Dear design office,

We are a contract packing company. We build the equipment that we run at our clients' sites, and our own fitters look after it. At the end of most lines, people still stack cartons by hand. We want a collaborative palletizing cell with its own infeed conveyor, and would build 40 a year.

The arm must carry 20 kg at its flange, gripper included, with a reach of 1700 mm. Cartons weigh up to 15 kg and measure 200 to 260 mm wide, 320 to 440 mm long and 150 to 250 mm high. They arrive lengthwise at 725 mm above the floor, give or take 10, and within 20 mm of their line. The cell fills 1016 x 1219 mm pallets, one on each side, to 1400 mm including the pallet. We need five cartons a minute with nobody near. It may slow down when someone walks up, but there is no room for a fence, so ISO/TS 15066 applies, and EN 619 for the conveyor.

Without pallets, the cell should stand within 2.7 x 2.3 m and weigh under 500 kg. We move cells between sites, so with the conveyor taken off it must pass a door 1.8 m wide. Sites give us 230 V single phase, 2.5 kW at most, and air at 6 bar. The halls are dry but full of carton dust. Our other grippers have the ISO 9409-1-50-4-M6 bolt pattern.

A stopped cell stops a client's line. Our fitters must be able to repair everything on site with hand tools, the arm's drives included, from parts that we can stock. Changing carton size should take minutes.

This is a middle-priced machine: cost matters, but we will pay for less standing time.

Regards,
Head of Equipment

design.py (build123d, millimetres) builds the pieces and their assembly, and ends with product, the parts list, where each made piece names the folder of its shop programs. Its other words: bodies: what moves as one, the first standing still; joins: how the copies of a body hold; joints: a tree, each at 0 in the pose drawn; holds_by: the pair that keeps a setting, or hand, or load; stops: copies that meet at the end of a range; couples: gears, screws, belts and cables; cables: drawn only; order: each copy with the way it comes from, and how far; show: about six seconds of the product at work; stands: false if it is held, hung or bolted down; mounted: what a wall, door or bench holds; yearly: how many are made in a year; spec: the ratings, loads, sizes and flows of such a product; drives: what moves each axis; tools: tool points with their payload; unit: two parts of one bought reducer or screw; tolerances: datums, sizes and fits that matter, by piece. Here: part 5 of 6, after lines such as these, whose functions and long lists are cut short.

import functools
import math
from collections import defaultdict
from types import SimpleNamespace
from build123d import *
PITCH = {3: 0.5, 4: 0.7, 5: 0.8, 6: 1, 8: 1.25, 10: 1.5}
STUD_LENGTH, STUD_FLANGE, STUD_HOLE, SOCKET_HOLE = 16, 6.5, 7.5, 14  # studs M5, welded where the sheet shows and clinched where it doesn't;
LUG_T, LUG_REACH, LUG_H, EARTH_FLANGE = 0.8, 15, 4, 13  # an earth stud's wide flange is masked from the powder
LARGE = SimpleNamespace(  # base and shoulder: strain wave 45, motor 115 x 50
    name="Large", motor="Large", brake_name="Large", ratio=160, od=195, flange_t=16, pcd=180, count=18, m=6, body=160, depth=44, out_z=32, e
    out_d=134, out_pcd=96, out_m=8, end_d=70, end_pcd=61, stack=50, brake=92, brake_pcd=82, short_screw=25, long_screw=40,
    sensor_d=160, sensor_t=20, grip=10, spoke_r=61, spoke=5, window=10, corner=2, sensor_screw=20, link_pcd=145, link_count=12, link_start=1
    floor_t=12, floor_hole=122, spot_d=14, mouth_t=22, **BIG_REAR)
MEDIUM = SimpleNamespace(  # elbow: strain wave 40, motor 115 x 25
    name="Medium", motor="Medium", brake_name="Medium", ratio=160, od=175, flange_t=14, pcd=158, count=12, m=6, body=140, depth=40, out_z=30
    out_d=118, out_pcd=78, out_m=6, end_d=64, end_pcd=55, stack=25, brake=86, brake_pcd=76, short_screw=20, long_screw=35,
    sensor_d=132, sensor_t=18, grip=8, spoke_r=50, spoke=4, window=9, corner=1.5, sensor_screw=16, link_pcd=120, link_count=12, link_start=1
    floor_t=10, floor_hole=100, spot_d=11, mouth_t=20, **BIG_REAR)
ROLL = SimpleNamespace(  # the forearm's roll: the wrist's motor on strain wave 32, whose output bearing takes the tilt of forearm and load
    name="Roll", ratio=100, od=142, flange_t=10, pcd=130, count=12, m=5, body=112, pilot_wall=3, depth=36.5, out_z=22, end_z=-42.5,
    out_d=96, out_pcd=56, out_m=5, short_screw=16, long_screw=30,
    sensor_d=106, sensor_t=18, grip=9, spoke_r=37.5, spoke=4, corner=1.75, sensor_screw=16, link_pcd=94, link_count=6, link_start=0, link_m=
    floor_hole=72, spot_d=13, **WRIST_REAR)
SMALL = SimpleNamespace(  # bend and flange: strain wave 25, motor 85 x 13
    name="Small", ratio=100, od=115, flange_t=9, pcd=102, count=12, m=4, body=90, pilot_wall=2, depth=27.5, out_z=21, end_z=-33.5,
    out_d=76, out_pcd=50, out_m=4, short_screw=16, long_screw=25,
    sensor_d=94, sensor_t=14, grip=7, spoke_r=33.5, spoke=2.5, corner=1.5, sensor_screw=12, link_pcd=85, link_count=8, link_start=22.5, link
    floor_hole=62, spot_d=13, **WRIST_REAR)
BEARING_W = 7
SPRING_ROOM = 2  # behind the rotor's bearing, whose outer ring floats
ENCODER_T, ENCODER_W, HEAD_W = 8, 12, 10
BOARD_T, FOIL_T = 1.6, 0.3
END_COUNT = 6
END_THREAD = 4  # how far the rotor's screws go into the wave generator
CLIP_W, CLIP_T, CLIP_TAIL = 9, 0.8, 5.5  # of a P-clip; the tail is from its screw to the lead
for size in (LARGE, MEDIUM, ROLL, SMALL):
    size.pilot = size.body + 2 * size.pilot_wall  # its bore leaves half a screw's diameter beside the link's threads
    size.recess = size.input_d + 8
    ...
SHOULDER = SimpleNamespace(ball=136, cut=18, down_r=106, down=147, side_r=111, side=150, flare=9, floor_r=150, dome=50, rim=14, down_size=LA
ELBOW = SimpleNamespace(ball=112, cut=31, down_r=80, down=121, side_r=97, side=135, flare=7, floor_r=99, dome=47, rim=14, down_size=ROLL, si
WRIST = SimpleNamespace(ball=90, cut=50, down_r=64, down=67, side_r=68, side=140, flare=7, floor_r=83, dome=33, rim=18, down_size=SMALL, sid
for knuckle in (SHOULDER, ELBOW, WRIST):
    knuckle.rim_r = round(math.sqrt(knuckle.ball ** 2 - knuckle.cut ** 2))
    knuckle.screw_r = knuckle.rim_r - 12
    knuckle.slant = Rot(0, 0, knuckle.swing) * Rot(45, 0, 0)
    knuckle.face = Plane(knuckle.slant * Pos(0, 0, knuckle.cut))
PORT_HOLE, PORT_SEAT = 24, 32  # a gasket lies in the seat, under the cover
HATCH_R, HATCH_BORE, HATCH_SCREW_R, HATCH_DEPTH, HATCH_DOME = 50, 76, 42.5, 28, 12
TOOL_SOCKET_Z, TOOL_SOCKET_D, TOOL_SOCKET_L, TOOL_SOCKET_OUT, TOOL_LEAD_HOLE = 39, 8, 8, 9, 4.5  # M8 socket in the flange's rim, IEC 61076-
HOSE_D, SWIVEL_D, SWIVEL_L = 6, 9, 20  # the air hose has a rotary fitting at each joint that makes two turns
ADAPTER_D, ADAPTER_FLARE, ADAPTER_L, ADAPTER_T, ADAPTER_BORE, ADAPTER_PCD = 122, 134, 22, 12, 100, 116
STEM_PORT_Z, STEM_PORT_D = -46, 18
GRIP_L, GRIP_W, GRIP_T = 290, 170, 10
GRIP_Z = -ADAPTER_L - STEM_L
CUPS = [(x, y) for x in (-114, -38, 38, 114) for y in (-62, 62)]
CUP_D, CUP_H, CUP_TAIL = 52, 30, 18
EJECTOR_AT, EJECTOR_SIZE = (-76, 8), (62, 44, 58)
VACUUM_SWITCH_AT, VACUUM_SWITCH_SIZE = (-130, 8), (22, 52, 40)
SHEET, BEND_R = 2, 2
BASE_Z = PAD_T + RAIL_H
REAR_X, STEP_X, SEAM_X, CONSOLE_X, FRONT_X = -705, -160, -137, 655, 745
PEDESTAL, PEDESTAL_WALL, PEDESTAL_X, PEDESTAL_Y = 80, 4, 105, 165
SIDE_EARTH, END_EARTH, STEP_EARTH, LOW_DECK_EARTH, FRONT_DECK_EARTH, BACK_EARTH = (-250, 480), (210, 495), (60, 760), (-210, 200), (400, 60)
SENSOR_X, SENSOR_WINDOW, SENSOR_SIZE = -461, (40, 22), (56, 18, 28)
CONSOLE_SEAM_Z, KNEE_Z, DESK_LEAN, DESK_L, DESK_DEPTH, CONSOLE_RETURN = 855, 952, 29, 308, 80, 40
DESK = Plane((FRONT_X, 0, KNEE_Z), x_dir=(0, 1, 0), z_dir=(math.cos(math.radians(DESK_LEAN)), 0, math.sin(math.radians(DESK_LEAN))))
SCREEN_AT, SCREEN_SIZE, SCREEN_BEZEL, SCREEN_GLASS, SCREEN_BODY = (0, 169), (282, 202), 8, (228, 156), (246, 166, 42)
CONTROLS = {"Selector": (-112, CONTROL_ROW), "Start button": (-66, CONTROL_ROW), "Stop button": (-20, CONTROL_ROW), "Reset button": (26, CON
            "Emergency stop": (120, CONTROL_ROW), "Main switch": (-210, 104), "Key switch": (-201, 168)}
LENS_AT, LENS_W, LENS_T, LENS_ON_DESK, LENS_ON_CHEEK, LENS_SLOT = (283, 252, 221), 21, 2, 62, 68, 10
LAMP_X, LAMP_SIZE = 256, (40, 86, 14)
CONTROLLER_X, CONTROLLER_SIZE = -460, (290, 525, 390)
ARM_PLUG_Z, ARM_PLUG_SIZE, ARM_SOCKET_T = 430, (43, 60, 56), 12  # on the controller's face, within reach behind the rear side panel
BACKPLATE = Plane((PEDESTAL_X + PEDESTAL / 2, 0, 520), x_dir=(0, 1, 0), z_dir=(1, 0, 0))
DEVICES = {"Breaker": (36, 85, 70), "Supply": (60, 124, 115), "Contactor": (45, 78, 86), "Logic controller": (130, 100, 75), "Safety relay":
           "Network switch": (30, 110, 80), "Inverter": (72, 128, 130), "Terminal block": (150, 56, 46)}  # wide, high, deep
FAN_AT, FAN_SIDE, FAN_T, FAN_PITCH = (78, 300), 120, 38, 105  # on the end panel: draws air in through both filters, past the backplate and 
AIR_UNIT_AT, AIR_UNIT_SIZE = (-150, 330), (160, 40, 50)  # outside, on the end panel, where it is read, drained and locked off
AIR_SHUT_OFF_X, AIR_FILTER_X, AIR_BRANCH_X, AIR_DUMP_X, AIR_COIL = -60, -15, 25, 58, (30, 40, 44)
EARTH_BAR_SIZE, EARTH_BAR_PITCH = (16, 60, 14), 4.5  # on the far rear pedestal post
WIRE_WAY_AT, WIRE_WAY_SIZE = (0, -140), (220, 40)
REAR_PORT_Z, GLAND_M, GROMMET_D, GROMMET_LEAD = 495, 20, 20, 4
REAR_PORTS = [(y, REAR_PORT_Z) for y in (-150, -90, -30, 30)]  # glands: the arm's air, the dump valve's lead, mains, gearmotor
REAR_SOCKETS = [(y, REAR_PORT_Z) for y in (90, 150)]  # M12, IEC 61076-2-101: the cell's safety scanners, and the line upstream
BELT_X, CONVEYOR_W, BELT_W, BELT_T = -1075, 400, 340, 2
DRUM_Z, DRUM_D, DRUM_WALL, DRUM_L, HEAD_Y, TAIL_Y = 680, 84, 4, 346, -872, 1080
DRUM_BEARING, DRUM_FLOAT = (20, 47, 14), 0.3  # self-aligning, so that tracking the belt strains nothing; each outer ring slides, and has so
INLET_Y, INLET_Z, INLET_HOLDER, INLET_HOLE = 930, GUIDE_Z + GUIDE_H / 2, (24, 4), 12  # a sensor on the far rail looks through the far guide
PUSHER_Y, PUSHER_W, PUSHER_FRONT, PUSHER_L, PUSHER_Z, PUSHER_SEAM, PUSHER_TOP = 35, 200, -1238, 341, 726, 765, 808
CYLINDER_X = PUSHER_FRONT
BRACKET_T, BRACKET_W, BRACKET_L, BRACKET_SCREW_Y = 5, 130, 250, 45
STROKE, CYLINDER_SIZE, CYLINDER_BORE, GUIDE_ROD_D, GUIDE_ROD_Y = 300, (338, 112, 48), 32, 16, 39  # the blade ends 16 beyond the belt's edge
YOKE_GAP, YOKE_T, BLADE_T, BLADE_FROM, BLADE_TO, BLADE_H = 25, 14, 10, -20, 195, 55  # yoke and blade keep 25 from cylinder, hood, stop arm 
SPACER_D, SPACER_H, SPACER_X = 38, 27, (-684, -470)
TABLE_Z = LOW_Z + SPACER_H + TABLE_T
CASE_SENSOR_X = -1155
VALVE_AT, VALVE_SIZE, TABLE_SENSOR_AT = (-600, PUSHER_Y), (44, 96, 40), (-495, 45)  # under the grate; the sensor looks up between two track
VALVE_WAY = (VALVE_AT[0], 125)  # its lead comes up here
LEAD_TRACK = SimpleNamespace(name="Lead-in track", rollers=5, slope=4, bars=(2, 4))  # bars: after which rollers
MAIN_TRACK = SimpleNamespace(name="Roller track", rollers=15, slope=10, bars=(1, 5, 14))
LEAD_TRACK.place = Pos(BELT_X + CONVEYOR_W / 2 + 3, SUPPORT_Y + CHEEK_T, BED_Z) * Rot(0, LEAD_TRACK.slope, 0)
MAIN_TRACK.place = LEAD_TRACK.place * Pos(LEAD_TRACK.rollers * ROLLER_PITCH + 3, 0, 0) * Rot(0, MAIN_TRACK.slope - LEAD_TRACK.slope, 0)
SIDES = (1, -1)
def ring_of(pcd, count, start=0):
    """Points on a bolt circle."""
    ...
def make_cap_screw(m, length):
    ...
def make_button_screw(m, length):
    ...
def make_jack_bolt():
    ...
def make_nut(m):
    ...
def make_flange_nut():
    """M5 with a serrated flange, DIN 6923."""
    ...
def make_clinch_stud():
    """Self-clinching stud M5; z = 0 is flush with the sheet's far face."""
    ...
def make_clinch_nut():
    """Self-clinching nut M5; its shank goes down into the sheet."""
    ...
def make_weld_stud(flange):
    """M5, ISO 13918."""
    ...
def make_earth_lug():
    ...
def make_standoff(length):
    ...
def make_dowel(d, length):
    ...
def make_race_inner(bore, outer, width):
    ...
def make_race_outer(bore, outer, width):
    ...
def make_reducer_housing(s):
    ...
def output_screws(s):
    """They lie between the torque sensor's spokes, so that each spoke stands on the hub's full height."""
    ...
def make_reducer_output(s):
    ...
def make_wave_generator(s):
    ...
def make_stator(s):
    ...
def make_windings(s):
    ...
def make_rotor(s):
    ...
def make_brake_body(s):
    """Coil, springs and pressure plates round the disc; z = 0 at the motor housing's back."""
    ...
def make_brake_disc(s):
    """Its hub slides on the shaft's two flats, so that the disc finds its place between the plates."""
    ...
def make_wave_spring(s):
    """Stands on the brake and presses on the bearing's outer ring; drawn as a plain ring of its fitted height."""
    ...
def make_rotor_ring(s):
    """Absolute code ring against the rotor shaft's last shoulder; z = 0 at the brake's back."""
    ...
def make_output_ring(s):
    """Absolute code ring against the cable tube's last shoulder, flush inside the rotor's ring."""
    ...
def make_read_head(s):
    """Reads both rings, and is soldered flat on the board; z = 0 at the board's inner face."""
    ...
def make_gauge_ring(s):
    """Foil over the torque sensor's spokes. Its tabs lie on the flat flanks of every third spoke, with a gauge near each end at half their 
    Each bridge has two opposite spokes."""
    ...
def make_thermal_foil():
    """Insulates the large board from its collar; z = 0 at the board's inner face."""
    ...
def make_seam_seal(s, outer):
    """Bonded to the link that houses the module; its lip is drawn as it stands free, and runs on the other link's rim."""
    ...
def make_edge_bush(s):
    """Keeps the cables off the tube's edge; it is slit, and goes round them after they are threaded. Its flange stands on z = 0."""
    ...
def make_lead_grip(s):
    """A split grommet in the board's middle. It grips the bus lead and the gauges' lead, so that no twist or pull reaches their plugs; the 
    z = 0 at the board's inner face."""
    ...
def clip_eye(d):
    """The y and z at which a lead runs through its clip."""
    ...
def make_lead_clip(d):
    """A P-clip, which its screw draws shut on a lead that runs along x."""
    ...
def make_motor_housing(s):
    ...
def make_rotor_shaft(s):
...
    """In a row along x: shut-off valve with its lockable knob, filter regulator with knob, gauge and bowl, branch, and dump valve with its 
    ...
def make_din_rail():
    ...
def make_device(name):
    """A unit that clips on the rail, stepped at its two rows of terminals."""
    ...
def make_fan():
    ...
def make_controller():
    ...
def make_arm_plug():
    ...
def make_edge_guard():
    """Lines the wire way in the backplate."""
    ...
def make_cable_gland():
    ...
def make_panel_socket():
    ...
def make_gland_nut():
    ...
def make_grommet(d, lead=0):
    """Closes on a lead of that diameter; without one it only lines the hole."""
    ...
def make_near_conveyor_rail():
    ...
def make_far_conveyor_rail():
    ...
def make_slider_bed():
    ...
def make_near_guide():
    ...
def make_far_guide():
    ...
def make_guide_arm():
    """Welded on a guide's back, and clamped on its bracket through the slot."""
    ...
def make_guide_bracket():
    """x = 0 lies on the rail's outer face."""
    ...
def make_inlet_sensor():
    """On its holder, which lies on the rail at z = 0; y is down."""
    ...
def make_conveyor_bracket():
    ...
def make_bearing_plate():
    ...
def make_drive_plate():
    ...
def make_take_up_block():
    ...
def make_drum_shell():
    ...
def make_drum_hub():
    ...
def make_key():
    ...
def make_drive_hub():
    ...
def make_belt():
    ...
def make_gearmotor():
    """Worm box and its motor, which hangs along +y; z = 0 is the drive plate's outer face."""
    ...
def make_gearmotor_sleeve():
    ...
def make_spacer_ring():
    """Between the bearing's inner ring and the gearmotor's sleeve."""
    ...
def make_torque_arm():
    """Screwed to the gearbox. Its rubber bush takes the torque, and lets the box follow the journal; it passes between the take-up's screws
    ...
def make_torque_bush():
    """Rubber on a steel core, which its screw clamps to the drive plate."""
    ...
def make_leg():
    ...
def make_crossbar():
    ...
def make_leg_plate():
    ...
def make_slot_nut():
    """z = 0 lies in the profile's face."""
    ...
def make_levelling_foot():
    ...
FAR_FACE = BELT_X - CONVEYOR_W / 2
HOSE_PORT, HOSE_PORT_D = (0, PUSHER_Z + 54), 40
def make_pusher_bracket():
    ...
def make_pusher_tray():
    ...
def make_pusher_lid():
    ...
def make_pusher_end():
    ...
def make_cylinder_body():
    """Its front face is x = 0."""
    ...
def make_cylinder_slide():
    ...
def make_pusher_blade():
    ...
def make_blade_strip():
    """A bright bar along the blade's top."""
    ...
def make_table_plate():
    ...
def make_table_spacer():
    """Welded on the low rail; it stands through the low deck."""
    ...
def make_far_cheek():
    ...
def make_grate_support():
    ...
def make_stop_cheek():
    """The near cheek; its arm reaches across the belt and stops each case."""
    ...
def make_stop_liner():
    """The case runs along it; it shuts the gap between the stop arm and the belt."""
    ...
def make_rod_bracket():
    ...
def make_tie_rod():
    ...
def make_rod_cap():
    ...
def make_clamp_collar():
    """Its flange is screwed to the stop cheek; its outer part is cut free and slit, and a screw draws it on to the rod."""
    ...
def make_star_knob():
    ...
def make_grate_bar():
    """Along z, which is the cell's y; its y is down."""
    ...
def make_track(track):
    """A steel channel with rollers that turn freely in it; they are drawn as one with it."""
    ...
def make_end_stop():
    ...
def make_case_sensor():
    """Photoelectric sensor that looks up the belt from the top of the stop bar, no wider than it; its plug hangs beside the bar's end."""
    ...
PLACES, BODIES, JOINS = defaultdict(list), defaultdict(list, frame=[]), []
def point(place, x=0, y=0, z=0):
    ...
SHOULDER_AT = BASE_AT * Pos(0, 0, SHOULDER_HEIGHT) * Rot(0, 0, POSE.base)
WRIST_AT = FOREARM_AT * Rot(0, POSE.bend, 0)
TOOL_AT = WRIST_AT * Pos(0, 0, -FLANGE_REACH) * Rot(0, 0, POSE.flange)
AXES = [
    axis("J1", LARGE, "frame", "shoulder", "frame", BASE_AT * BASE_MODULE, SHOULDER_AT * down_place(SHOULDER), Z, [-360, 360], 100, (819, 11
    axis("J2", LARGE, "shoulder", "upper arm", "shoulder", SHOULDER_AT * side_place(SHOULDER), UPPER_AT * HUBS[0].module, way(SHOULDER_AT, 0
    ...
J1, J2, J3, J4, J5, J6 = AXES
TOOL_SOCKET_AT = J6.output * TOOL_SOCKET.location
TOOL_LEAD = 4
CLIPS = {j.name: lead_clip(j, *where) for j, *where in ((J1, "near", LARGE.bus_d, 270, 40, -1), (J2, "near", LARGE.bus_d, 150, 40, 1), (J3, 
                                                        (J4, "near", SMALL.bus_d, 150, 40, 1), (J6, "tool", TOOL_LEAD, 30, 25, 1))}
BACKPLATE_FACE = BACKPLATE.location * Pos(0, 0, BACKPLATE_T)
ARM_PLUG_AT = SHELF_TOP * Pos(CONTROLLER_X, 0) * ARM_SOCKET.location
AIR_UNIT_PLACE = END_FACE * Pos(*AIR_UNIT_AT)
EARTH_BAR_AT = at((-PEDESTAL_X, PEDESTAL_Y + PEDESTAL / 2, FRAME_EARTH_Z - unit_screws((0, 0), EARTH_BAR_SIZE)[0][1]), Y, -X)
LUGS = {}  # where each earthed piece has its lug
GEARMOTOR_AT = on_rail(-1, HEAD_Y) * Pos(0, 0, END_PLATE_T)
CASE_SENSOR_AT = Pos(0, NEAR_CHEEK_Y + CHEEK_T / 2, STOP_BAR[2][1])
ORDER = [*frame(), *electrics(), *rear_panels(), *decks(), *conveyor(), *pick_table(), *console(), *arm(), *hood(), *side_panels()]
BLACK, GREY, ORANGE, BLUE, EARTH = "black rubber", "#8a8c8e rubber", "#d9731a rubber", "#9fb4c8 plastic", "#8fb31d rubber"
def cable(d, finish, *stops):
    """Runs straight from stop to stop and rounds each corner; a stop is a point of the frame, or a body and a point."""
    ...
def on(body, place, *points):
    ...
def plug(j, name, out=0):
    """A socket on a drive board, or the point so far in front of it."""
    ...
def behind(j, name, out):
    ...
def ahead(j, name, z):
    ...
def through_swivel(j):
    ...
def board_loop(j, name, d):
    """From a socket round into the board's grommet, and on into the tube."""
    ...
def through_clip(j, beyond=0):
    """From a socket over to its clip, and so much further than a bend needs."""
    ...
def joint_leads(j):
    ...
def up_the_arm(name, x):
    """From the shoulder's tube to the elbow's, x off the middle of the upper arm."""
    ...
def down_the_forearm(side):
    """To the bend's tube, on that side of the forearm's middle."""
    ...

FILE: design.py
def tool_leads():
    """From the last board's clip in a loose loop to the tube and the flange's socket, and from the gripper's plug on it down to the ejector."""
    clip = CLIPS["J6"]
    y, z = clip_eye(clip.d)
    inside = [*through_clip(J6), *on(J6.case, clip.place, (CLIP_W / 2 + CABLE_BEND * clip.d, y + 36, z)), *behind(J6, "through", clip.length + z),
              *ahead(J6, "through", SMALL.tube_end), *on("tool", J6.output, (SMALL.lane, 0, 0), (SMALL.lane, 0, TOOL_SOCKET_Z)), *on("tool", TOOL_SOCKET_AT, (0, 0, -TOOL_SOCKET_L))]
    bend = TOOL_SOCKET.origin.X - TOOL_SOCKET_OUT - 18
    outside = on("tool", TOOL_SOCKET_AT, (0, 0, TOOL_SOCKET_OUT)) + on("tool", TOOL_AT, (bend, 0, TOOL_FACE - TOOL_SOCKET_Z), (bend, 0, GRIP_Z + EJECTOR_SIZE[2]))
    return [cable(TOOL_LEAD, GREY, *inside), cable(TOOL_LEAD, GREY, *outside)]


def socket(copy, x=0, edge=-1, out=None):
    """A terminal of a unit on the backplate, or the point in front of it, so far from the plate."""
    name, number = copy.rsplit("-", 1)
    _, high, deep = DEVICES[name]
    return point(PLACES[name][int(number) - 1], x, edge * (high / 2 - 6), out or deep - 16)


def from_unit(copy, x, edge, out):
    return [socket(copy, x, edge), socket(copy, x, edge, out)]


def jumper(d, finish, a, b, out):
    return cable(d, finish, *from_unit(*a, out), *from_unit(*b, out)[::-1])


def wire_way(y, out, back):
    """Through the backplate, from so far in front of it to the cell's x at back."""
    front = point(BACKPLATE_FACE, y, WIRE_WAY_AT[1], out)
    return [front, Vector(back, front.Y, front.Z)]


def to_console(u, v, out=-44, lane_out=-62):
    """Under the front tie and up behind the desk, to the back of what stands at u, v."""
    y = max(-220, min(220, u))
    return [Vector(CONSOLE_X + 35, y, CONSOLE_SEAM_Z - 20), *(point(DESK.location, *p) for p in ((y, -20, lane_out), (u, v, lane_out), (u, v, out)))]


def rear_port(k, inside, outside):
    y, z = REAR_PORTS[k]
    return [Vector(x, -y, z) for x in (inside, outside)]


def arm_cables():
    """Each bus lead is held by a board's grommet and by a clip or grommet in the next link; between them it twists, and its bows give it slack."""
    z1, z4, port = LARGE.top_z + 15, ROLL.top_z + 20, ADAPTER_L - STEM_PORT_Z
    feed, plug_end, hose_foot = through_clip(J1), point(ARM_PLUG_AT, z=ARM_PLUG_SIZE[2]), behind(J1, "air", 0)[0][1]
    branch = [point(AIR_UNIT_PLACE, AIR_BRANCH_X, 0, z) for z in (AIR_UNIT_SIZE[2], 85)]
    hose = [*branch, *rear_port(0, -250, branch[1].X)[::-1], Vector(hose_foot.X, hose_foot.Y, REAR_PORT_Z), *through_swivel(J1), *ahead(J1, "air", z1),
            *on("shoulder", SHOULDER_AT, (8, -30, -40)),
            *behind(J2, "air", 38), *up_the_arm("air", 8), *behind(J3, "air", 30), *ahead(J4, "air", z4), *through_swivel(J4)[::-1], *behind(J4, "air", 70), *down_the_forearm(-1),
            *behind(J5, "air", 19), *on("wrist", WRIST_AT, (42, 36, 3), (42, 36, 44)), *behind(J6, "air", 26), *through_swivel(J6),
            *on("tool", TOOL_AT, (0, 0, -port), (EJECTOR_AT[0] + EJECTOR_SIZE[0] / 2, 0, -port))]
    thick, thin, drop = LARGE.bus_d, SMALL.bus_d, feed[-1][1]
    return [cable(thick, BLACK, *feed, Vector(drop.X, drop.Y, 600), Vector(drop.X, plug_end.Y, ARM_PLUG_Z), plug_end),
            cable(thick, BLACK, *board_loop(J1, "through", thick), *ahead(J1, "through", z1), *through_clip(J2, 8)[::-1]),
            cable(thick, BLACK, *board_loop(J2, "through", thick), *up_the_arm("through", -8), *board_loop(J3, "through", thick)[::-1]),
            cable(thin, BLACK, *through_clip(J3, 8), *ahead(J4, "through", z4), *board_loop(J4, "through", thin)[::-1]),
            cable(thin, BLACK, *through_clip(J4), *down_the_forearm(1), *ahead(J5, "through", SMALL.tube_end), *board_loop(J5, "through", thin)[::-1]),
            cable(thin, BLACK, *plug(J5, "near"), *plug(J5, "near", 12), *on("wrist", WRIST_AT, (-16, 18, 36)), *plug(J6, "near", 26), *plug(J6, "near")),
            *tool_leads(), cable(HOSE_D, BLUE, *hose), *(lead for j in AXES for lead in joint_leads(j))]


def gripper_hoses():
    """A hose to each cup; the vacuum switch has its lead, and a hose from the ejector's gauge port."""
    place, (x0, y0), (long, wide, _) = TOOL_AT * Pos(0, 0, GRIP_Z), EJECTOR_AT, EJECTOR_SIZE
    hoses = [cable(4, BLUE, *on("tool", place, (x0, y0 + math.copysign(wide / 2, y), z), (x0, y, z), (x, y, z), (x, y, CUP_TAIL - GRIP_T)))
             for (x, y), z in zip(CUPS, (z for z in (26, 32, 38, 44) for _ in SIDES))]
    return hoses + [cable(4, finish, *on("tool", place, (x0 - long / 2, y0, z), (VACUUM_SWITCH_AT[0] + VACUUM_SWITCH_SIZE[0] / 2, y0, z))) for finish, z in ((GREY, 24), (BLUE, 12))]


def earth_wires():
    """From the terminal row to each lug in the front of the cabinet and to the earth bar, and from that to each lug in the rear."""
    row, lane_y = "Terminal block-1", EARTH_BAR_AT.position.Y + 29
    lug = lambda piece, lead: [point(LUGS[piece], 0, LUG_REACH, z) for z in (lead, LUG_H)]
    bar = lambda k: [point(EARTH_BAR_AT, 0, (3 - k) * EARTH_BAR_PITCH, z) for z in (EARTH_BAR_SIZE[2], lane_y - EARTH_BAR_AT.position.Y)]
    down = lambda k, z: Vector(-PEDESTAL_X + 8 * (4 - k), lane_y, z)
    front = [(1, 62, lug("Backplate-1", 62)), (1, 235, lug("Pedestal post-4", 235)), (1, 250, lug("Console body-1", 50)), (1, 265, lug("Front deck-1", 100)),
             (1, 280, to_console(BACK_EARTH[0], BACK_EARTH[1] - LUG_REACH, SHEET + LUG_T + LUG_H - DESK_DEPTH, -58)),
             (-1, 235, lug("Near louvre panel-1", 50)), (-1, 250, lug("Far louvre panel-1", 50)),
             (-1, 100, [*wire_way(35, 100, 0), Vector(0, lane_y, BACKPLATE.origin.Z + WIRE_WAY_AT[1]), down(0, 600), *bar(2)[::-1]])]
    step, low, far, near, end = (lug(*p) for p in (("Step panel-1", 120), ("Low deck-1", 50), ("Rear side panel-1", 54), ("Rear side panel-2", 522), ("End panel-1", 100)))
    rear = {0: lug("Rear deck-1", 60), 1: [Vector(step[0].X, lane_y, step[0].Z + 60), *step],
            **{k: [down(k, stops[0].Z), *stops] for k, stops in enumerate((near, far, end, low), 3)}}
    return [*(cable(4, EARTH, *from_unit(row, -72 + 5 * (k % 5), edge, out), *stops) for k, (edge, out, stops) in enumerate(front)),
            *(cable(4, EARTH, *bar(k), *stops) for k, stops in rear.items())]


def air_lines():
    """The inlet hose, and the pusher's hose, which stays outside the cabinet."""
    end, mid, out, high = AIR_UNIT_SIZE[0] / 2, AIR_UNIT_SIZE[2] / 2, 90, TABLE_Z + 25
    inlet, outlet = ([point(AIR_UNIT_PLACE, side * x, 0, z) for x, z in ((end, mid), (end + reach, mid), (end + reach, out))] for side, reach in ((-1, 60), (1, 25)))
    return [cable(8, BLUE, *inlet, *(Vector(inlet[2].X, y, 4) for y in (inlet[2].Y, 600))),
            cable(6, BLUE, *outlet, *(Vector(x, PUSHER_Y + 30, high) for x in (outlet[2].X, VALVE_AT[0] - VALVE_SIZE[0] / 2)))]

def cabinet_cables():
    plc, relay, switch, row = "Logic controller-1", "Safety relay-1", "Network switch-1", "Terminal block-1"
    controller_x, (main_u, main_v) = CONTROLLER_X + CONTROLLER_SIZE[0] / 2, CONTROLS["Main switch"]
    main_switch = lambda du: [Vector(CONSOLE_X + 50, main_u + du, CONSOLE_SEAM_Z - 30), *(point(DESK.location, main_u + du, v, -32) for v in (-10, main_v - SWITCH_BODY[1] / 2))]
    mains = rear_port(2, -100, REAR_X - 110)
    coil = [point(AIR_UNIT_PLACE, AIR_DUMP_X, (AIR_UNIT_SIZE[1] + AIR_COIL[1]) / 2, z) for z in (70, (AIR_UNIT_SIZE[2] + AIR_COIL[2]) / 2)]
    scanner, line = ([Vector(x, -y, z) for x in (-260, REAR_X + 10)] for y, z in REAR_SOCKETS)
    motor = [point(GEARMOTOR_AT, -40, 96, z) for z in (11, -70)]
    return [
        cable(10, BLACK, *from_unit(row, -30, -1, 110), *wire_way(-95, 110, 60), *mains, *(Vector(mains[1].X, y, 5) for y in (mains[1].Y, 600))),
        cable(8, BLACK, *from_unit(row, -45, 1, 150), *main_switch(-4.5)),
        cable(8, BLACK, *from_unit("Breaker-1", 0, 1, 150), *main_switch(4.5)),
        jumper(5, BLACK, ("Breaker-1", -10, -1), ("Supply-1", -15, 1), 140),
        jumper(8, BLACK, ("Breaker-1", 8, -1), ("Contactor-1", -8, 1), 160),
        jumper(8, BLACK, ("Contactor-1", -8, -1), ("Contactor-2", -8, 1), 130),
        jumper(6, BLACK, ("Contactor-2", 12, -1), ("Inverter-1", 0, 1), 175),
        cable(8, BLACK, *from_unit("Contactor-2", -8, -1, 190), *wire_way(95, 190, controller_x)),
        jumper(5, GREY, ("Supply-1", 0, -1), (row, -20, 1), 145),
        *(jumper(4, GREY, (row, x, 1), unit, out) for x, unit, out in ((-5, (plc, -55, -1), 100), (10, (relay, -14, -1), 125), (25, (switch, -7, -1), 135))),
        *(jumper(4, GREY, (relay, x, 1), (f"Contactor-{k}", dx, -1), 120) for k, x, dx in ((1, -18, 12), (2, 4, 3))),
        cable(5, GREY, *from_unit(relay, 0, -1, 155), *wire_way(80, 155, controller_x)),
        *(cable(4, GREY, *from_unit(row, x, -1, 80), *wire_way(y, 80, controller_x)) for x, y in ((20, 22), (8, -15))),
        cable(6, GREY, *from_unit(relay, 14, -1, 145), *wire_way(10, 145, 60), *rear_port(1, -100, coil[0].X), *coil),
        jumper(4, GREY, (relay, 19, -1), ("Inverter-1", 25, 1), 185),
        jumper(4, GREY, (relay, -20, -1), (plc, 38, -1), 160),
        cable(5, GREY, *from_unit(relay, -7, -1, 170), *wire_way(-38, 170, -150), *scanner),
        cable(5, GREY, *from_unit(plc, -20, -1, 135), *wire_way(-47, 135, -150), *line),
        *(cable(4, GREY, *from_unit(relay, x, 1, 200), *to_console(*CONTROLS[name])) for name, x in (("Key switch", -10), ("Reset button", -3), ("Emergency stop", 14))),
        *(cable(4, GREY, *from_unit(plc, x, 1, 180), *to_console(*CONTROLS[name])) for name, x in (("Selector", -40), ("Start button", -30), ("Stop button", -20))),
        *(cable(4, GREY, *from_unit(plc, side * 55, 1, 180), *to_console(side * LAMP_X, LENS_AT[1], -SHEET - LAMP_SIZE[2])) for side in SIDES),
        cable(4, GREY, *from_unit(row, 40, 1, 215), *to_console(60, 110, -SCREEN_BODY[2])),
        cable(5, BLUE, *from_unit(switch, 7, 1, 150), *to_console(80, 110, -SCREEN_BODY[2])),
        jumper(5, BLUE, (switch, -7, 1), (plc, 40, 1), 140),
        cable(5, BLUE, *from_unit(switch, 7, -1, 205), *wire_way(65, 205, controller_x)),
        jumper(4, GREY, (plc, 55, -1), ("Inverter-1", -25, 1), 165),
        cable(4, GREY, *from_unit(plc, -40, -1, 120), *wire_way(-FAN_AT[0], 120, 60), Vector(-100, -FAN_AT[0], 480),
              *(Vector(REAR_X + SHEET + FAN_T / 2, -FAN_AT[0], z) for z in (480, FAN_AT[1] + FAN_SIDE / 2))),
        *(cable(4, GREY, *from_unit(plc, 10 + 12 * side, -1, 85), *wire_way(-15 + 12 * side, 85, -200), Vector(controller_x + 30, y, BASE_Z + 17),
                Vector(x + SENSOR_SIZE[0] / 2, y, BASE_Z + 17)) for side, (x, y) in zip(SIDES, PALLET_SENSORS)),
        cable(8, GREY, *from_unit("Inverter-1", 0, -1, 170), *wire_way(50, 170, 60), *rear_port(3, -100, REAR_X - 80), Vector(BELT_X, -REAR_PORTS[3][0], 612),
              Vector(motor[1].X, -300, 620), Vector(motor[1].X, HEAD_Y + 60, 620), *motor[::-1]),
        cable(GROMMET_LEAD, GREY, *from_unit(row, 0, -1, 70), *wire_way(-60, 70, 60), Vector(-250, -60, 510), Vector(*VALVE_WAY, 510), Vector(*VALVE_WAY, TABLE_Z + 25),
              Vector(VALVE_WAY[0], VALVE_AT[1] + VALVE_SIZE[1] / 2, TABLE_Z + 25))]


def pusher_cables():
    """Two hoses and the leads of end switches and case sensor run from the valve under the belt, and close under the hood to its back.
    The case sensor's lead has a loop in the hood, for the cheek's travel."""
    back, valve_x, rise, z = PUSHER_FRONT - PUSHER_L - 30, VALVE_AT[0] - VALVE_SIZE[0] / 2, FAR_FACE - 20, TABLE_Z + 8
    tucked = PUSHER_Z - BRACKET_T - 4

    def run(k, high):
        return [(x, PUSHER_Y + k, level) for x, level in ((valve_x, z), (rise, z), (rise, tucked), (back, tucked), (back, high))]
    hoses = [cable(d, finish, *run(k, HOSE_PORT[1] - 8), (CYLINDER_X - CYLINDER_SIZE[0], PUSHER_Y + k, HOSE_PORT[1] - 8))
             for d, finish, k in ((6, BLUE, -3.5), (6, BLUE, 3.5), (4, GREY, 10))]
    head, high = point(CASE_SENSOR_AT, CASE_SENSOR_X - 51, -8), HOSE_PORT[1] + 8
    loop = [(back + 60, PUSHER_Y - 10), (back + 110, head.Y + 86), (PUSHER_FRONT - 30, head.Y + 86), (PUSHER_FRONT - 30, head.Y + 58), (PUSHER_FRONT - 130, head.Y + 58),
            (PUSHER_FRONT - 130, head.Y + 30), (head.X - 15, head.Y + 30), (head.X - 15, head.Y)]
    table = [(x, TABLE_SENSOR_AT[1], TABLE_Z + 14) for x in (TABLE_SENSOR_AT[0] - SENSOR_SIZE[0] / 2, VALVE_AT[0] + VALVE_SIZE[0] / 2)]
    inlet = [(FAR_FACE - INLET_HOLDER[1], INLET_Y, INLET_Z), (rise, INLET_Y, INLET_Z), (rise, INLET_Y, z), (rise, PUSHER_Y + 20, z), (valve_x, PUSHER_Y + 20, z)]
    return [*hoses, cable(4, GREY, *run(-10, high), *((x, y, high) for x, y in loop), ("stop cheek", Vector(head.X, head.Y, high))), cable(4, GREY, *table), cable(4, GREY, *inlet)]


# Supply rails
#   230 V 16 A: cord, terminal block, main switch, breaker; from there to the 24 V supply, and through both safety contactors to the arm controller's 48 V stage (2 kW) and the inverter (0.37 kW).
#   Earth: a wire and lug each to backplate, frame, console, its back, the three decks and every panel, those in the rear by way of the earth bar; a core of their cables to controller and gearmotor.
#   48 V 40 A, extra-low voltage: arm controller, the arm's plug, then from drive board to drive board in one cable with CAN pair, AUX and both stop lines.
#     As far as the elbow it has 2 x 12 AWG a pole on contacts of 23 A; beyond the elbow board's 15 A fuse it has 14 AWG on XT30 plugs. The J6 board ends the CAN pair.
#   24 V 10 A, ahead of the contactors: supply, fused terminals; logic controller, safety relay, network switch, screen; behind 3 A the arm controller's computer, which so stays
#     the bus master after a stop; and behind 2 A as AUX, by way of the controller, the logic of all drive boards (0.5 A) and one brake at a time (0.75 A at most).
#   Each drive board makes its own 24 V (1 A, brake and tool), 12 V for each side of the bridge, and 3.3 V for each of its two channels.
#   Air, 6 bar: inlet hose, and on the end panel a shut-off valve that vents all behind it and takes a padlock, and the filter regulator. Ahead of the dump valve one hose runs
#     through all six joints to the ejector, so that a stop drops no case; behind it one to the pusher valve. The hose parts at the rotary fittings of J1, J4, J5 and J6, which take its twist.
# Drivers and inputs
#   Motors J1 to J6: the three-phase bridge of their own board, by the orange lead, which also carries the thermistor; rated and peak current are 34 and 45 A in J1 and J2,
#     22 and 33 A in J3, 8 and 14 A in the wrist. The controller keeps all that the arm draws from the bus under 33 A (1.6 kW), and the wrist's share under 15 A.
#   Brakes: that board's brake switch, by the two black leads. Ejector (suck, release) and vacuum switch (held): two outputs and one input of the J6 board, by the flange's socket.
#   Encoders and torque sensors have two channels (ISO 13849-1, category 3). One read head and one gauge bridge go to the drive's processor, the other two to the board's monitor,
#     a second processor with its own supply, clock and CAN node. Either takes torque off and closes the brake; the gauges come by the grey lead through the tube.
#   Safety scanners of the cell, or a gate of the site: safety relay, by the first M12 socket. Unless that input is free, both channels hold the arm to 250 mm/s and to the forces of ISO/TS 15066.
#   Belt gearmotor: inverter. Pusher valve, end switches, inlet, case, table and pallet sensors, fan, lamps, selector, start and stop buttons: logic controller.
#     By the second M12 socket it calls one case at a time from the line, when the last has run 600 past the inlet sensor; and the belt stands from the moment a case
#     meets the liner until the blade is back. So no case queues behind another, and the blade meets only one, however short.
#   Emergency stop and reset: safety relay. Its instant contacts open both safe-torque-off inputs of the inverter (the belt coasts some 40), vent the pusher, tell the logic
#     controller, and have the arm controller brake the arm. Half a second later it drops both contactors and both stop lines, which takes the supply of gate drivers and brakes.
#     Reset moves nothing: the dump valve also needs the logic controller's output, which comes with Start, and then fills slowly; the pusher valve rests with both sides vented.
#   Key switch, to free a person without drive power: while it is held it gives back the line of the brakes and the bridges' low sides. Only the joint chosen on the screen opens
#     its brake, with its windings shorted, which holds J2 to 2 degrees a second under the full load; its monitor closes the brake as soon as it runs faster, or against the way that was chosen.
# A lead with several cores is drawn as one cord, and so are the loose strands that twist in a joint's tube; the hoses stand in this list too
CABLES = [*arm_cables(), *gripper_hoses(), *cabinet_cables(), *earth_wires(), *air_lines(), *pusher_cables()]


def copies(name, piece):
    return [place * piece for place in PLACES[name]]


if __name__ == "__main__":
    assembly = Compound(children=[
        *copies("Outrigger beam", make_outrigger_beam()),  # Outrigger beam
        *copies("Beam cap", make_beam_cap()),  # Beam cap
        *copies("Base rail", make_base_rail()),  # Base rail
        *copies("Rail nose", make_rail_nose()),  # Rail nose
        *copies("Floor pad", make_floor_pad()),  # Floor pad
        *copies("Cross member", make_cross_member()),  # Cross member
        *copies("Shelf", make_shelf()),  # Shelf
        *copies("Cabinet floor", make_cabinet_floor()),  # Cabinet floor
        *copies("Pedestal post", make_pedestal_post()),  # Pedestal post
        *copies("Arm plate", make_arm_plate()),  # Arm plate
        *copies("Low post", make_low_post()),  # Low post
        *copies("Step post", make_step_post()),  # Step post
        *copies("Front post", make_front_post()),  # Front post
        *copies("Low rail", make_low_rail()),  # Low rail
        *copies("Top rail", make_top_rail()),  # Top rail
        *copies("Table spacer", make_table_spacer()),  # Table spacer
        *copies("Tie", make_tie()),  # Tie
        *copies("Panel hanger", make_panel_hanger()),  # Panel hanger
        *copies("Corner strip", make_corner_strip()),  # Corner strip
        *copies("DIN rail", make_din_rail()),  # DIN rail
        *copies("Backplate", make_backplate()),  # Backplate
        *copies("Edge guard", make_edge_guard()),  # Edge guard
        *copies("Earth lug", make_earth_lug()),  # Earth lug
        *copies("Breaker", make_device("Breaker")),  # Breaker
        *copies("Supply", make_device("Supply")),  # Supply
        *copies("Contactor", make_device("Contactor")),  # Contactor
        *copies("Logic controller", make_device("Logic controller")),  # Logic controller
        *copies("Safety relay", make_device("Safety relay")),  # Safety relay
        *copies("Network switch", make_device("Network switch")),  # Network switch
        *copies("Terminal block", make_device("Terminal block")),  # Terminal block
        *copies("Inverter", make_device("Inverter")),  # Inverter
        *copies("Earth bar", make_small_unit(EARTH_BAR_SIZE)),  # Earth bar
        *copies("Air unit", make_air_unit()),  # Air unit
        *copies("Arm controller", make_controller()),  # Arm controller
        *copies("Pallet sensor", make_pallet_sensor()),  # Pallet sensor
        *copies("End panel", make_end_panel()),  # End panel
        *copies("Cable gland", make_cable_gland()),  # Cable gland
        *copies("Panel socket", make_panel_socket()),  # Panel socket
        *copies("Gland nut", make_gland_nut()),  # Gland nut
        *copies("Fan", make_fan()),  # Fan
        *copies("Low deck", make_low_deck()),  # Low deck
        *copies("Deck grommet", make_grommet(GROMMET_D, GROMMET_LEAD)),  # Deck grommet
        *copies("Rear notch foam", make_notch_foam(SPACER_X[0])),  # Rear notch foam
        *copies("Notch foam", make_notch_foam(SPACER_X[1])),  # Notch foam
        *copies("Sensor foam", make_sensor_foam()),  # Sensor foam
        *copies("Step panel", make_step_panel()),  # Step panel
        *copies("Rear deck", make_rear_deck()),  # Rear deck
        *copies("Near conveyor rail", make_near_conveyor_rail()),  # Near conveyor rail
        *copies("Far conveyor rail", make_far_conveyor_rail()),  # Far conveyor rail
        *copies("Slider bed", make_slider_bed()),  # Slider bed
        *copies("Drum shell", make_drum_shell()),  # Drum shell
        *copies("Drum hub", make_drum_hub()),  # Drum hub
        *copies("Bearing plate", make_bearing_plate()),  # Bearing plate
        *copies("Drum bearing inner ring", make_race_inner(*DRUM_BEARING)),  # Drum bearing inner ring
        *copies("Drum bearing outer ring", make_race_outer(*DRUM_BEARING)),  # Drum bearing outer ring
        *copies("Drive hub", make_drive_hub()),  # Drive hub
        *copies("Drive plate", make_drive_plate()),  # Drive plate
        *copies("Belt", make_belt()),  # Belt
        *copies("Take-up block", make_take_up_block()),  # Take-up block
        *copies("Jack bolt", make_jack_bolt()),  # Jack bolt
        *copies("Nut M6", make_nut(6)),  # Nut M6
        *copies("Key", make_key()),  # Key
        *copies("Gearmotor", make_gearmotor()),  # Gearmotor
        *copies("Gearmotor sleeve", make_gearmotor_sleeve()),  # Gearmotor sleeve
        *copies("Spacer ring", make_spacer_ring()),  # Spacer ring
        *copies("Torque arm", make_torque_arm()),  # Torque arm
        *copies("Torque bush", make_torque_bush()),  # Torque bush
        *copies("Inlet sensor", make_inlet_sensor()),  # Inlet sensor
        *copies("Crossbar", make_crossbar()),  # Crossbar
        *copies("Leg", make_leg()),  # Leg
        *copies("Levelling foot", make_levelling_foot()),  # Levelling foot
        *copies("Nut M8", make_nut(8)),  # Nut M8
        *copies("Slot nut", make_slot_nut()),  # Slot nut
        *copies("Leg plate", make_leg_plate()),  # Leg plate
        *copies("Conveyor bracket", make_conveyor_bracket()),  # Conveyor bracket
        *copies("Near guide", make_near_guide()),  # Near guide
        *copies("Guide arm", make_guide_arm()),  # Guide arm
        *copies("Guide bracket", make_guide_bracket()),  # Guide bracket
        *copies("Far guide", make_far_guide()),  # Far guide
        *copies("Pusher tray", make_pusher_tray()),  # Pusher tray
        *copies("Pusher bracket", make_pusher_bracket()),  # Pusher bracket
        *copies("Pusher end", make_pusher_end()),  # Pusher end
        *copies("Pusher grommet", make_grommet(HOSE_PORT_D)),  # Pusher grommet
        *copies("Cylinder body", make_cylinder_body()),  # Cylinder body
        *copies("Cylinder slide", make_cylinder_slide()),  # Cylinder slide
        *copies("Pusher blade", make_pusher_blade()),  # Pusher blade
        *copies("Blade strip", make_blade_strip()),  # Blade strip
        *copies("Standoff M3x30", make_standoff(30)),  # Standoff M3x30
        *copies("Pusher lid", make_pusher_lid()),  # Pusher lid
        *copies("Grate bar", make_grate_bar()),  # Grate bar
        *copies("Lead-in track", make_track(LEAD_TRACK)),  # Lead-in track
        *copies("Roller track", make_track(MAIN_TRACK)),  # Roller track
        *copies("Tie rod", make_tie_rod()),  # Tie rod
        *copies("Table plate", make_table_plate()),  # Table plate
        *copies("Far cheek", make_far_cheek()),  # Far cheek
        *copies("Large edge bush", make_edge_bush(LARGE)),  # Large edge bush
        *copies("Pusher valve", make_small_unit(VALVE_SIZE)),  # Pusher valve
        *copies("Table sensor", make_small_unit(SENSOR_SIZE)),  # Table sensor
        *copies("Grate support", make_grate_support()),  # Grate support
        *copies("Stop cheek", make_stop_cheek()),  # Stop cheek
        *copies("Stop liner", make_stop_liner()),  # Stop liner
        *copies("Clamp collar", make_clamp_collar()),  # Clamp collar
        *copies("Star knob", make_star_knob()),  # Star knob
        *copies("Case sensor", make_case_sensor()),  # Case sensor
        *copies("Rod bracket", make_rod_bracket()),  # Rod bracket
        *copies("Rod cap", make_rod_cap()),  # Rod cap
        *copies("End stop", make_end_stop()),  # End stop
        *copies("Wrist", make_wrist()),  # Wrist
        *copies("Roll housing", make_roll_housing()),  # Roll housing
        *copies("Elbow", make_elbow()),  # Elbow
        *copies("Arm base", make_arm_base()),  # Arm base
        *copies("Shoulder", make_shoulder()),  # Shoulder
        *copies("Small reducer housing", make_reducer_housing(SMALL)),  # Small reducer housing
        *copies("Small wave generator", make_wave_generator(SMALL)),  # Small wave generator
        *copies("Small reducer output", make_reducer_output(SMALL)),  # Small reducer output
        *copies("Small dowel", make_dowel(*SMALL.pin)),  # Small dowel
        *copies("Small rotor shaft", make_rotor_shaft(SMALL)),  # Small rotor shaft
        *copies("Small rotor", make_rotor(SMALL)),  # Small rotor
        *copies("Small motor housing", make_motor_housing(SMALL)),  # Small motor housing
        *copies("Small stator", make_stator(SMALL)),  # Small stator
        *copies("Small windings", make_windings(SMALL)),  # Small windings
        *copies("Small bearing inner ring", make_race_inner(SMALL.shaft, SMALL.bearing, BEARING_W)),  # Small bearing inner ring
        *copies("Small bearing outer ring", make_race_outer(SMALL.shaft, SMALL.bearing, BEARING_W)),  # Small bearing outer ring
        *copies("Small steady inner ring", make_race_inner(*SMALL.steady)),  # Small steady inner ring
        *copies("Small steady outer ring", make_race_outer(*SMALL.steady)),  # Small steady outer ring
        *copies("Small brake body", make_brake_body(SMALL)),  # Small brake body
        *copies("Small brake disc", make_brake_disc(SMALL)),  # Small brake disc
        *copies("Small torque sensor", make_torque_sensor(SMALL)),  # Small torque sensor
        *copies("Small cable tube", make_cable_tube(SMALL)),  # Small cable tube
        *copies("Small drive board", make_drive_board(SMALL)),  # Small drive board
        *copies("Small edge bush", make_edge_bush(SMALL)),  # Small edge bush
        *copies("Standoff M3x25", make_standoff(25)),  # Standoff M3x25
        *copies("Small wave spring", make_wave_spring(SMALL)),  # Small wave spring
        *copies("Small rotor code ring", make_rotor_ring(SMALL)),  # Small rotor code ring
        *copies("Small gauge ring", make_gauge_ring(SMALL)),  # Small gauge ring
        *copies("Small output code ring", make_output_ring(SMALL)),  # Small output code ring
        *copies("Small read head", make_read_head(SMALL)),  # Small read head
        *copies("Small lead grip", make_lead_grip(SMALL)),  # Small lead grip
        *copies("Large lead grip", make_lead_grip(LARGE)),  # Large lead grip
        *copies("Standoff M3x40", make_standoff(40)),  # Standoff M3x40
        *copies("Lead clip 4", make_lead_clip(TOOL_LEAD)),  # Lead clip 4
        *copies("Lead clip 5.5", make_lead_clip(SMALL.bus_d)),  # Lead clip 5.5
        *copies("Lead clip 8", make_lead_clip(LARGE.bus_d)),  # Lead clip 8
        *copies("Small seal", make_seam_seal(SMALL, 2 * WRIST.down_r - 1)),  # Small seal
        *copies("Tool flange", make_tool_flange()),  # Tool flange
        *copies("Tool socket", make_tool_socket()),  # Tool socket
        *copies("Hose swivel", make_hose_swivel()),  # Hose swivel
        *copies("Wrist cap", make_knuckle_cap(WRIST)),  # Wrist cap
        *copies("Wrist gasket", make_gasket(WRIST.rim_r)),  # Wrist gasket
        *copies("Forearm", make_forearm()),  # Forearm
        *copies("Roll reducer housing", make_reducer_housing(ROLL)),  # Roll reducer housing
        *copies("Roll wave generator", make_wave_generator(ROLL)),  # Roll wave generator
        *copies("Roll reducer output", make_reducer_output(ROLL)),  # Roll reducer output
        *copies("Roll motor housing", make_motor_housing(ROLL)),  # Roll motor housing
        *copies("Roll torque sensor", make_torque_sensor(ROLL)),  # Roll torque sensor
        *copies("Roll cable tube", make_cable_tube(ROLL)),  # Roll cable tube
        *copies("Roll gauge ring", make_gauge_ring(ROLL)),  # Roll gauge ring
        *copies("Roll seal", make_seam_seal(ROLL, 2 * ELBOW.down_r - 4)),  # Roll seal
        *copies("Medium reducer housing", make_reducer_housing(MEDIUM)),  # Medium reducer housing
        *copies("Medium wave generator", make_wave_generator(MEDIUM)),  # Medium wave generator
        *copies("Medium reducer output", make_reducer_output(MEDIUM)),  # Medium reducer output
        *copies("Dowel", make_dowel(*LARGE.pin)),  # Dowel
        *copies("Medium rotor shaft", make_rotor_shaft(MEDIUM)),  # Medium rotor shaft
        *copies("Medium rotor", make_rotor(MEDIUM)),  # Medium rotor
        *copies("Medium motor housing", make_motor_housing(MEDIUM)),  # Medium motor housing
        *copies("Medium stator", make_stator(MEDIUM)),  # Medium stator
        *copies("Medium windings", make_windings(MEDIUM)),  # Medium windings
        *copies("Large bearing inner ring", make_race_inner(LARGE.shaft, LARGE.bearing, BEARING_W)),  # Large bearing inner ring
        *copies("Large bearing outer ring", make_race_outer(LARGE.shaft, LARGE.bearing, BEARING_W)),  # Large bearing outer ring
        *copies("Large steady inner ring", make_race_inner(*LARGE.steady)),  # Large steady inner ring
        *copies("Large steady outer ring", make_race_outer(*LARGE.steady)),  # Large steady outer ring
        *copies("Medium brake body", make_brake_body(MEDIUM)),  # Medium brake body
        *copies("Medium brake disc", make_brake_disc(MEDIUM)),  # Medium brake disc
        *copies("Medium torque sensor", make_torque_sensor(MEDIUM)),  # Medium torque sensor
        *copies("Medium cable tube", make_cable_tube(MEDIUM)),  # Medium cable tube
        *copies("Large drive board", make_drive_board(LARGE)),  # Large drive board
        *copies("Thermal foil", make_thermal_foil()),  # Thermal foil
        *copies("Large wave spring", make_wave_spring(LARGE)),  # Large wave spring
        *copies("Large rotor code ring", make_rotor_ring(LARGE)),  # Large rotor code ring
        *copies("Medium gauge ring", make_gauge_ring(MEDIUM)),  # Medium gauge ring
        *copies("Large output code ring", make_output_ring(LARGE)),  # Large output code ring
        *copies("Large read head", make_read_head(LARGE)),  # Large read head
        *copies("Medium seal", make_seam_seal(MEDIUM, 2 * ELBOW.side_r - 2)),  # Medium seal
        *copies("Elbow cap", make_knuckle_cap(ELBOW)),  # Elbow cap
        *copies("Elbow gasket", make_gasket(ELBOW.rim_r)),  # Elbow gasket
        *copies("Hose elbow", make_hose_elbow()),  # Hose elbow
        *copies("Tongue cover", make_tongue_cover()),  # Tongue cover
        *copies("Tongue gasket", make_tongue_gasket()),  # Tongue gasket
        *copies("Forearm cap", make_forearm_cap()),  # Forearm cap
        *copies("Forearm gasket", make_gasket(HATCH_R)),  # Forearm gasket
        *copies("Port gasket", make_gasket(PORT_SEAT / 2 + 1)),  # Port gasket
        *copies("Port cover", make_port_cover()),  # Port cover
        *copies("Large reducer housing", make_reducer_housing(LARGE)),  # Large reducer housing
        *copies("Large wave generator", make_wave_generator(LARGE)),  # Large wave generator
        *copies("Large reducer output", make_reducer_output(LARGE)),  # Large reducer output
        *copies("Large rotor shaft", make_rotor_shaft(LARGE)),  # Large rotor shaft
        *copies("Large rotor", make_rotor(LARGE)),  # Large rotor
        *copies("Large motor housing", make_motor_housing(LARGE)),  # Large motor housing
        *copies("Large stator", make_stator(LARGE)),  # Large stator
        *copies("Large windings", make_windings(LARGE)),  # Large windings
        *copies("Large brake body", make_brake_body(LARGE)),  # Large brake body
        *copies("Large brake disc", make_brake_disc(LARGE)),  # Large brake disc
        *copies("Large torque sensor", make_torque_sensor(LARGE)),  # Large torque sensor
        *copies("Large cable tube", make_cable_tube(LARGE)),  # Large cable tube
        *copies("Large gauge ring", make_gauge_ring(LARGE)),  # Large gauge ring
        *copies("Large seal", make_seam_seal(LARGE, 2 * SHOULDER.down_r - 2)),  # Large seal
        *copies("Shoulder cap", make_knuckle_cap(SHOULDER)),  # Shoulder cap
        *copies("Shoulder gasket", make_gasket(SHOULDER.rim_r)),  # Shoulder gasket
        *copies("Upper arm", make_upper_arm()),  # Upper arm
        *copies("Low hub cap", make_hub_cap(HUBS[0])),  # Low hub cap
        *copies("Low hub gasket", make_gasket(HUBS[0].cap_r + 1)),  # Low hub gasket
        *copies("Top hub cap", make_hub_cap(HUBS[1])),  # Top hub cap
        *copies("Top hub gasket", make_gasket(HUBS[1].cap_r + 1)),  # Top hub gasket
        *copies("Gripper plate", make_gripper_plate()),  # Gripper plate
        *copies("Suction cup", make_suction_cup()),  # Suction cup
        *copies("Ejector", make_small_unit(EJECTOR_SIZE)),  # Ejector
        *copies("Vacuum switch", make_small_unit(VACUUM_SWITCH_SIZE)),  # Vacuum switch
        *copies("Gripper adapter", make_gripper_adapter()),  # Gripper adapter
        *copies("Gripper stem", make_gripper_stem()),  # Gripper stem
        *copies("Stem grommet", make_stem_grommet()),  # Stem grommet
        *copies("Arm plug", make_arm_plug()),  # Arm plug
        *copies("Front deck", make_front_deck()),  # Front deck
        *copies("Clinch nut", make_clinch_nut()),  # Clinch nut
        *copies("Seam sealant", make_seam_sealant()),  # Seam sealant
        *copies("Foot seal", make_foot_seal()),  # Foot seal
        *copies("Deck strip", make_deck_strip()),  # Deck strip
        *copies("Deck hood", make_deck_hood()),  # Deck hood
        *copies("Console body", make_console_body()),  # Console body
        *copies("Console desk", make_console_desk()),  # Console desk
        *copies("Clinch stud", make_clinch_stud()),  # Clinch stud
        *copies("Weld stud", make_weld_stud(STUD_FLANGE)),  # Weld stud
        *copies("Earth stud", make_weld_stud(EARTH_FLANGE)),  # Earth stud
        *copies("Flange nut", make_flange_nut()),  # Flange nut
        *copies("Console cheek", make_console_cheek()),  # Console cheek
        *copies("Console rib", make_console_rib()),  # Console rib
        *copies("Red lens", make_lens()),  # Red lens
        *copies("Amber lens", make_lens()),  # Amber lens
        *copies("Green lens", make_lens()),  # Green lens
        *copies("Signal lamp", make_block(LAMP_SIZE)),  # Signal lamp
        *copies("Touchscreen", make_touchscreen()),  # Touchscreen
        *copies("Touchscreen glass", make_block((*SCREEN_GLASS, 1), 1)),  # Touchscreen glass
        *copies("Stop collar", make_stop_collar()),  # Stop collar
        *copies("Switch plate", make_switch_plate()),  # Switch plate
        *copies("Selector", make_control("Selector")),  # Selector
        *copies("Start button", make_control("Button")),  # Start button
        *copies("Stop button", make_control("Button")),  # Stop button
        *copies("Reset button", make_control("Button")),  # Reset button
        *copies("Emergency stop", make_control("Emergency stop")),  # Emergency stop
        *copies("Main switch", make_control("Main switch")),  # Main switch

        *copies("Key switch", make_control("Key switch")),  # Key switch
        *copies("Control nut", make_control_nut()),  # Control nut
        *copies("Switch body", make_switch_body()),  # Switch body
        *copies("Console back", make_console_back()),  # Console back
        *copies("Near louvre panel", make_near_louvre_panel()),  # Near louvre panel
        *copies("Far louvre panel", make_far_louvre_panel()),  # Far louvre panel
        *copies("Filter box", make_filter_box()),  # Filter box
        *copies("Filter", make_filter()),  # Filter
        *copies("Rear side panel", make_rear_side_panel()),  # Rear side panel
        *copies("Black cap screw M3x10", make_cap_screw(3, 10)),  # Black cap screw M3x10
        *copies("Black cap screw M4x16", make_cap_screw(4, 16)),  # Black cap screw M4x16
        *copies("Black cap screw M6x25", make_cap_screw(6, 25)),  # Black cap screw M6x25
        *copies("Button screw M4x8", make_button_screw(4, 8)),  # Button screw M4x8
        *copies("Button screw M4x20", make_button_screw(4, 20)),  # Button screw M4x20
        *copies("Button screw M5x8", make_button_screw(5, 8)),  # Button screw M5x8
        *copies("Button screw M5x10", make_button_screw(5, 10)),  # Button screw M5x10
        *copies("Button screw M5x16", make_button_screw(5, 16)),  # Button screw M5x16
        *copies("Button screw M5x20", make_button_screw(5, 20)),  # Button screw M5x20
        *copies("Button screw M6x12", make_button_screw(6, 12)),  # Button screw M6x12
        *copies("Button screw M6x16", make_button_screw(6, 16)),  # Button screw M6x16
        *copies("Button screw M6x20", make_button_screw(6, 20)),  # Button screw M6x20
        *copies("Button screw M6x25", make_button_screw(6, 25)),  # Button screw M6x25
        *copies("Button screw M6x30", make_button_screw(6, 30)),  # Button screw M6x30
        *copies("Button screw M8x20", make_button_screw(8, 20)),  # Button screw M8x20
        *copies("Button screw M8x60", make_button_screw(8, 60)),  # Button screw M8x60
        *copies("Cap screw M3x8", make_cap_screw(3, 8)),  # Cap screw M3x8
        *copies("Cap screw M3x12", make_cap_screw(3, 12)),  # Cap screw M3x12
        *copies("Cap screw M3x20", make_cap_screw(3, 20)),  # Cap screw M3x20
        *copies("Cap screw M4x8", make_cap_screw(4, 8)),  # Cap screw M4x8
        *copies("Cap screw M4x12", make_cap_screw(4, 12)),  # Cap screw M4x12
        *copies("Cap screw M4x16", make_cap_screw(4, 16)),  # Cap screw M4x16
        *copies("Cap screw M4x20", make_cap_screw(4, 20)),  # Cap screw M4x20
        *copies("Cap screw M4x25", make_cap_screw(4, 25)),  # Cap screw M4x25
        *copies("Cap screw M5x16", make_cap_screw(5, 16)),  # Cap screw M5x16
        *copies("Cap screw M5x30", make_cap_screw(5, 30)),  # Cap screw M5x30
        *copies("Cap screw M5x55", make_cap_screw(5, 55)),  # Cap screw M5x55
        *copies("Cap screw M5x60", make_cap_screw(5, 60)),  # Cap screw M5x60
        *copies("Cap screw M6x10", make_cap_screw(6, 10)),  # Cap screw M6x10
        *copies("Cap screw M6x16", make_cap_screw(6, 16)),  # Cap screw M6x16
        *copies("Cap screw M6x20", make_cap_screw(6, 20)),  # Cap screw M6x20
        *copies("Cap screw M6x25", make_cap_screw(6, 25)),  # Cap screw M6x25
        *copies("Cap screw M6x35", make_cap_screw(6, 35)),  # Cap screw M6x35
        *copies("Cap screw M6x40", make_cap_screw(6, 40)),  # Cap screw M6x40
        *copies("Cap screw M8x20", make_cap_screw(8, 20)),  # Cap screw M8x20
        *copies("Cap screw M8x25", make_cap_screw(8, 25)),  # Cap screw M8x25
        *copies("Cap screw M10x40", make_cap_screw(10, 40)),  # Cap screw M10x40
    ])


# ================================================================ product
STEEL, ALUMINIUM, CASTING, STAINLESS = "mild steel S235", "aluminium 6061-T6", "aluminium A356", "stainless steel 304"
DARK, WHITE, CAP_BLACK, BRIGHT = "#2f3034 paint", "#f2f2f4 paint", "#2a2a30 plastic", "aluminium"


def made(material, finish, *names, folder=None):
    return {name: {"folder": folder or name.lower().replace(" ", "_").replace("-", "_"), "material": material, "finish": finish} for name in names}


def bought(name, finish, material, grams, threads=None):
    return {"bought": name, "finish": finish, "material": material, "grams": grams, **({"threads": threads} if threads else {})}


def thread(d, start, end, male=False, pitch=None):
    return {"male": male, "d": d, "pitch": pitch or PITCH[d], "from": list(start), "to": list(end)}


def tapped(d, points, z0, z1):
    return [thread(d, (x, y, z0), (x, y, z1)) for x, y in points]


def module_pieces(s, reducer, grams):
    n = s.name
    return {
        f"{n} reducer housing": bought(reducer, "grey steel", "alloy steel in an aluminium case", grams[0]),
        f"{n} reducer output": bought(reducer, "bright steel", "bearing steel", grams[1], tapped(s.out_m, output_screws(s), s.out_z, s.out_z - 1.5 * s.out_m)),
        f"{n} wave generator": bought(reducer, "bright steel", "alloy steel", grams[2], tapped(s.end_m, ring_of(s.end_pcd, END_COUNT), s.end_z, s.end_z + END_THREAD + 1)),
        f"{n} gauge ring": bought(f"strain gauge foil ring {s.gauge_d} with tabs and a potted lead, two separate full bridges 350 ohm", "#c8781e plastic", "polyimide", 3),
        **made(ALUMINIUM, BRIGHT, f"{n} motor housing", f"{n} cable tube"),
        **made("aluminium 7075-T6", BRIGHT, f"{n} torque sensor")}


def motor_pieces(s, motor, grams, brake, brake_grams):
    n, motor, brake = s.name, f"{motor}, with thermistor", f"slim spring-applied brake {brake}, bore {s.shaft} with flats {s.flats}, {s.brake} x {s.brake_t}"
    return {
        f"{n} stator": bought(motor, "steel", "laminated silicon steel", grams[0]),
        f"{n} windings": bought(motor, "copper", "copper, potted", grams[1]),
        f"{n} rotor": bought(motor, "nickel", "steel ring with neodymium magnets", grams[2]),
        f"{n} brake body": bought(brake, "blackened steel", "steel", brake_grams[0]),
        f"{n} brake disc": bought(brake, "steel", "steel with friction lining", brake_grams[1]),
        **made("aluminium 7075-T6", BRIGHT, f"{n} rotor shaft")}


def rear_pieces(s, bearing, bearing_grams, steady, steady_grams, preload, ring_grams):
    n, encoder = s.rear, f"dual absolute magnetic encoder {s.shaft + 2 * ENCODER_W}: rotor ring of 17 bit and output ring of 20 bit, bores H6"
    return {
        **{f"{n} {kind} {side} ring": bought(name, "bright steel", "bearing steel", g)
           for kind, name, grams in (("bearing", bearing, bearing_grams), ("steady", steady, steady_grams)) for side, g in zip(("inner", "outer"), grams)},
        f"{n} wave spring": bought(f"wave spring for a bearing of {s.bearing}, free length 4, {preload} N at {SPRING_ROOM}", "steel", "spring steel", 2),
        f"{n} rotor code ring": bought(encoder, "blackened steel", "steel with magnetised rubber", ring_grams[0]),
        f"{n} output code ring": bought(encoder, "blackened steel", "steel with magnetised rubber", ring_grams[1]),
        f"{n} read head": bought(f"encoder read head for two absolute rings of {s.shaft + 2 * ENCODER_W}, 3.3 V, with a turn counter that counts without power", "black plastic", "epoxy", 2),
        f"{n} edge bush": bought(f"slit flanged nylon bush for a hole of {s.tube_bore}", "white plastic", "PA6", 1),
        f"{n} lead grip": bought(f"split strain-relief grommet for a hole of {s.board_hole}, with three ways", "black rubber", "rubber", round(s.board_hole ** 2 / 220)),
        **made("FR4", "green", f"{n} drive board")}


def screw_piece(name):
    kind, size = name.split(" screw ")
    return {"bought": f"{'ISO7380' if kind.lower().endswith('button') else 'ISO4762'} {size}", **({"finish": "blackened steel"} if kind.startswith("Black") else {})}


CONTROL_THREAD = [thread(22, (0, 0, 0), (0, 0, -14), True, 1.5)]
GEARMOTOR = "worm gear motor size 40, 20 to 1, 68 rpm, 20 N m, 0.18 kW, three phases of 230 V, hollow shaft 20"
CYLINDER = f"guided air cylinder {CYLINDER_BORE} x {STROKE}, with two ball bushings a rod, end switches and rods lengthened by {YOKE_GAP}"
DRUM_BALL_BEARING = "sealed self-aligning ball bearing 1204, 20 x 47 x 14, 12.7 kN"
SCREEN = "touch panel 10 inch, 24 V 15 W"
PIECES = {
    **module_pieces(LARGE, "strain wave reducer, light hollow unit 45, 160 to 1, 819 N m average, 1147 N m peak, 1127 N m of tilt, bore 52", (5140, 2000, 860)),
    **module_pieces(MEDIUM, "strain wave reducer, light hollow unit 40, 160 to 1, 586 N m average, 841 N m peak, 849 N m of tilt, bore 46", (4000, 1540, 660)),
    **module_pieces(ROLL, "strain wave reducer, light hollow unit 32, 100 to 1, 281 N m average, 433 N m peak, 580 N m of tilt, bore 29", (2195, 830, 175)),
    **module_pieces(SMALL, "strain wave reducer, light hollow unit 25, 100 to 1, 140 N m average, 204 N m peak, 206 N m of tilt, bore 29", (1030, 420, 150)),
    **motor_pieces(LARGE, "frameless torque motor 115 x 50, bore 72, 8.2 N m, 48 V winding for 2200 rpm", (1097, 370, 683),  # J1 weakens its field above 82 degrees a second
                   "10 N m, 24 V 16 W", (580, 105)),
    **motor_pieces(MEDIUM, "frameless torque motor 115 x 25, bore 72, 4.3 N m, 48 V winding for 2700 rpm", (549, 370, 367), "6 N m, 24 V 12 W", (480, 90)),
    **motor_pieces(SMALL, "frameless torque motor 85 x 13, bore 51, 1.4 N m, 48 V winding for 3000 rpm", (164, 165, 120), "1.5 N m, 24 V 7 W", (190, 35)),
    **rear_pieces(LARGE, "shielded ball bearing 40 x 52 x 7, 3.4 kN, for spring preload", (18, 14), "shielded ball bearing 30 x 42 x 7, 4.5 kN", (14, 12), 60, (85, 22)),
    **rear_pieces(SMALL, "shielded ball bearing 25 x 37 x 7, 4.3 kN, for spring preload", (12, 10), "shielded ball bearing 20 x 27 x 4, 1 kN", (3, 3), 40, (55, 20)),
    "Thermal foil": bought(f"insulating thermal foil {FOIL_T}, 3 W/mK, cut to a ring of {LARGE.board}", "#c98f9b plastic", "glass cloth and silicone", 2),
    **{f"{n} seal": bought(f"face lip seal NBR for a joint of {d}", "#55565a rubber", "rubber NBR", grams) for n, d, grams in (("Large", 212, 12), ("Medium", 194, 12), ("Roll", 160, 20), ("Small", 128, 5))},
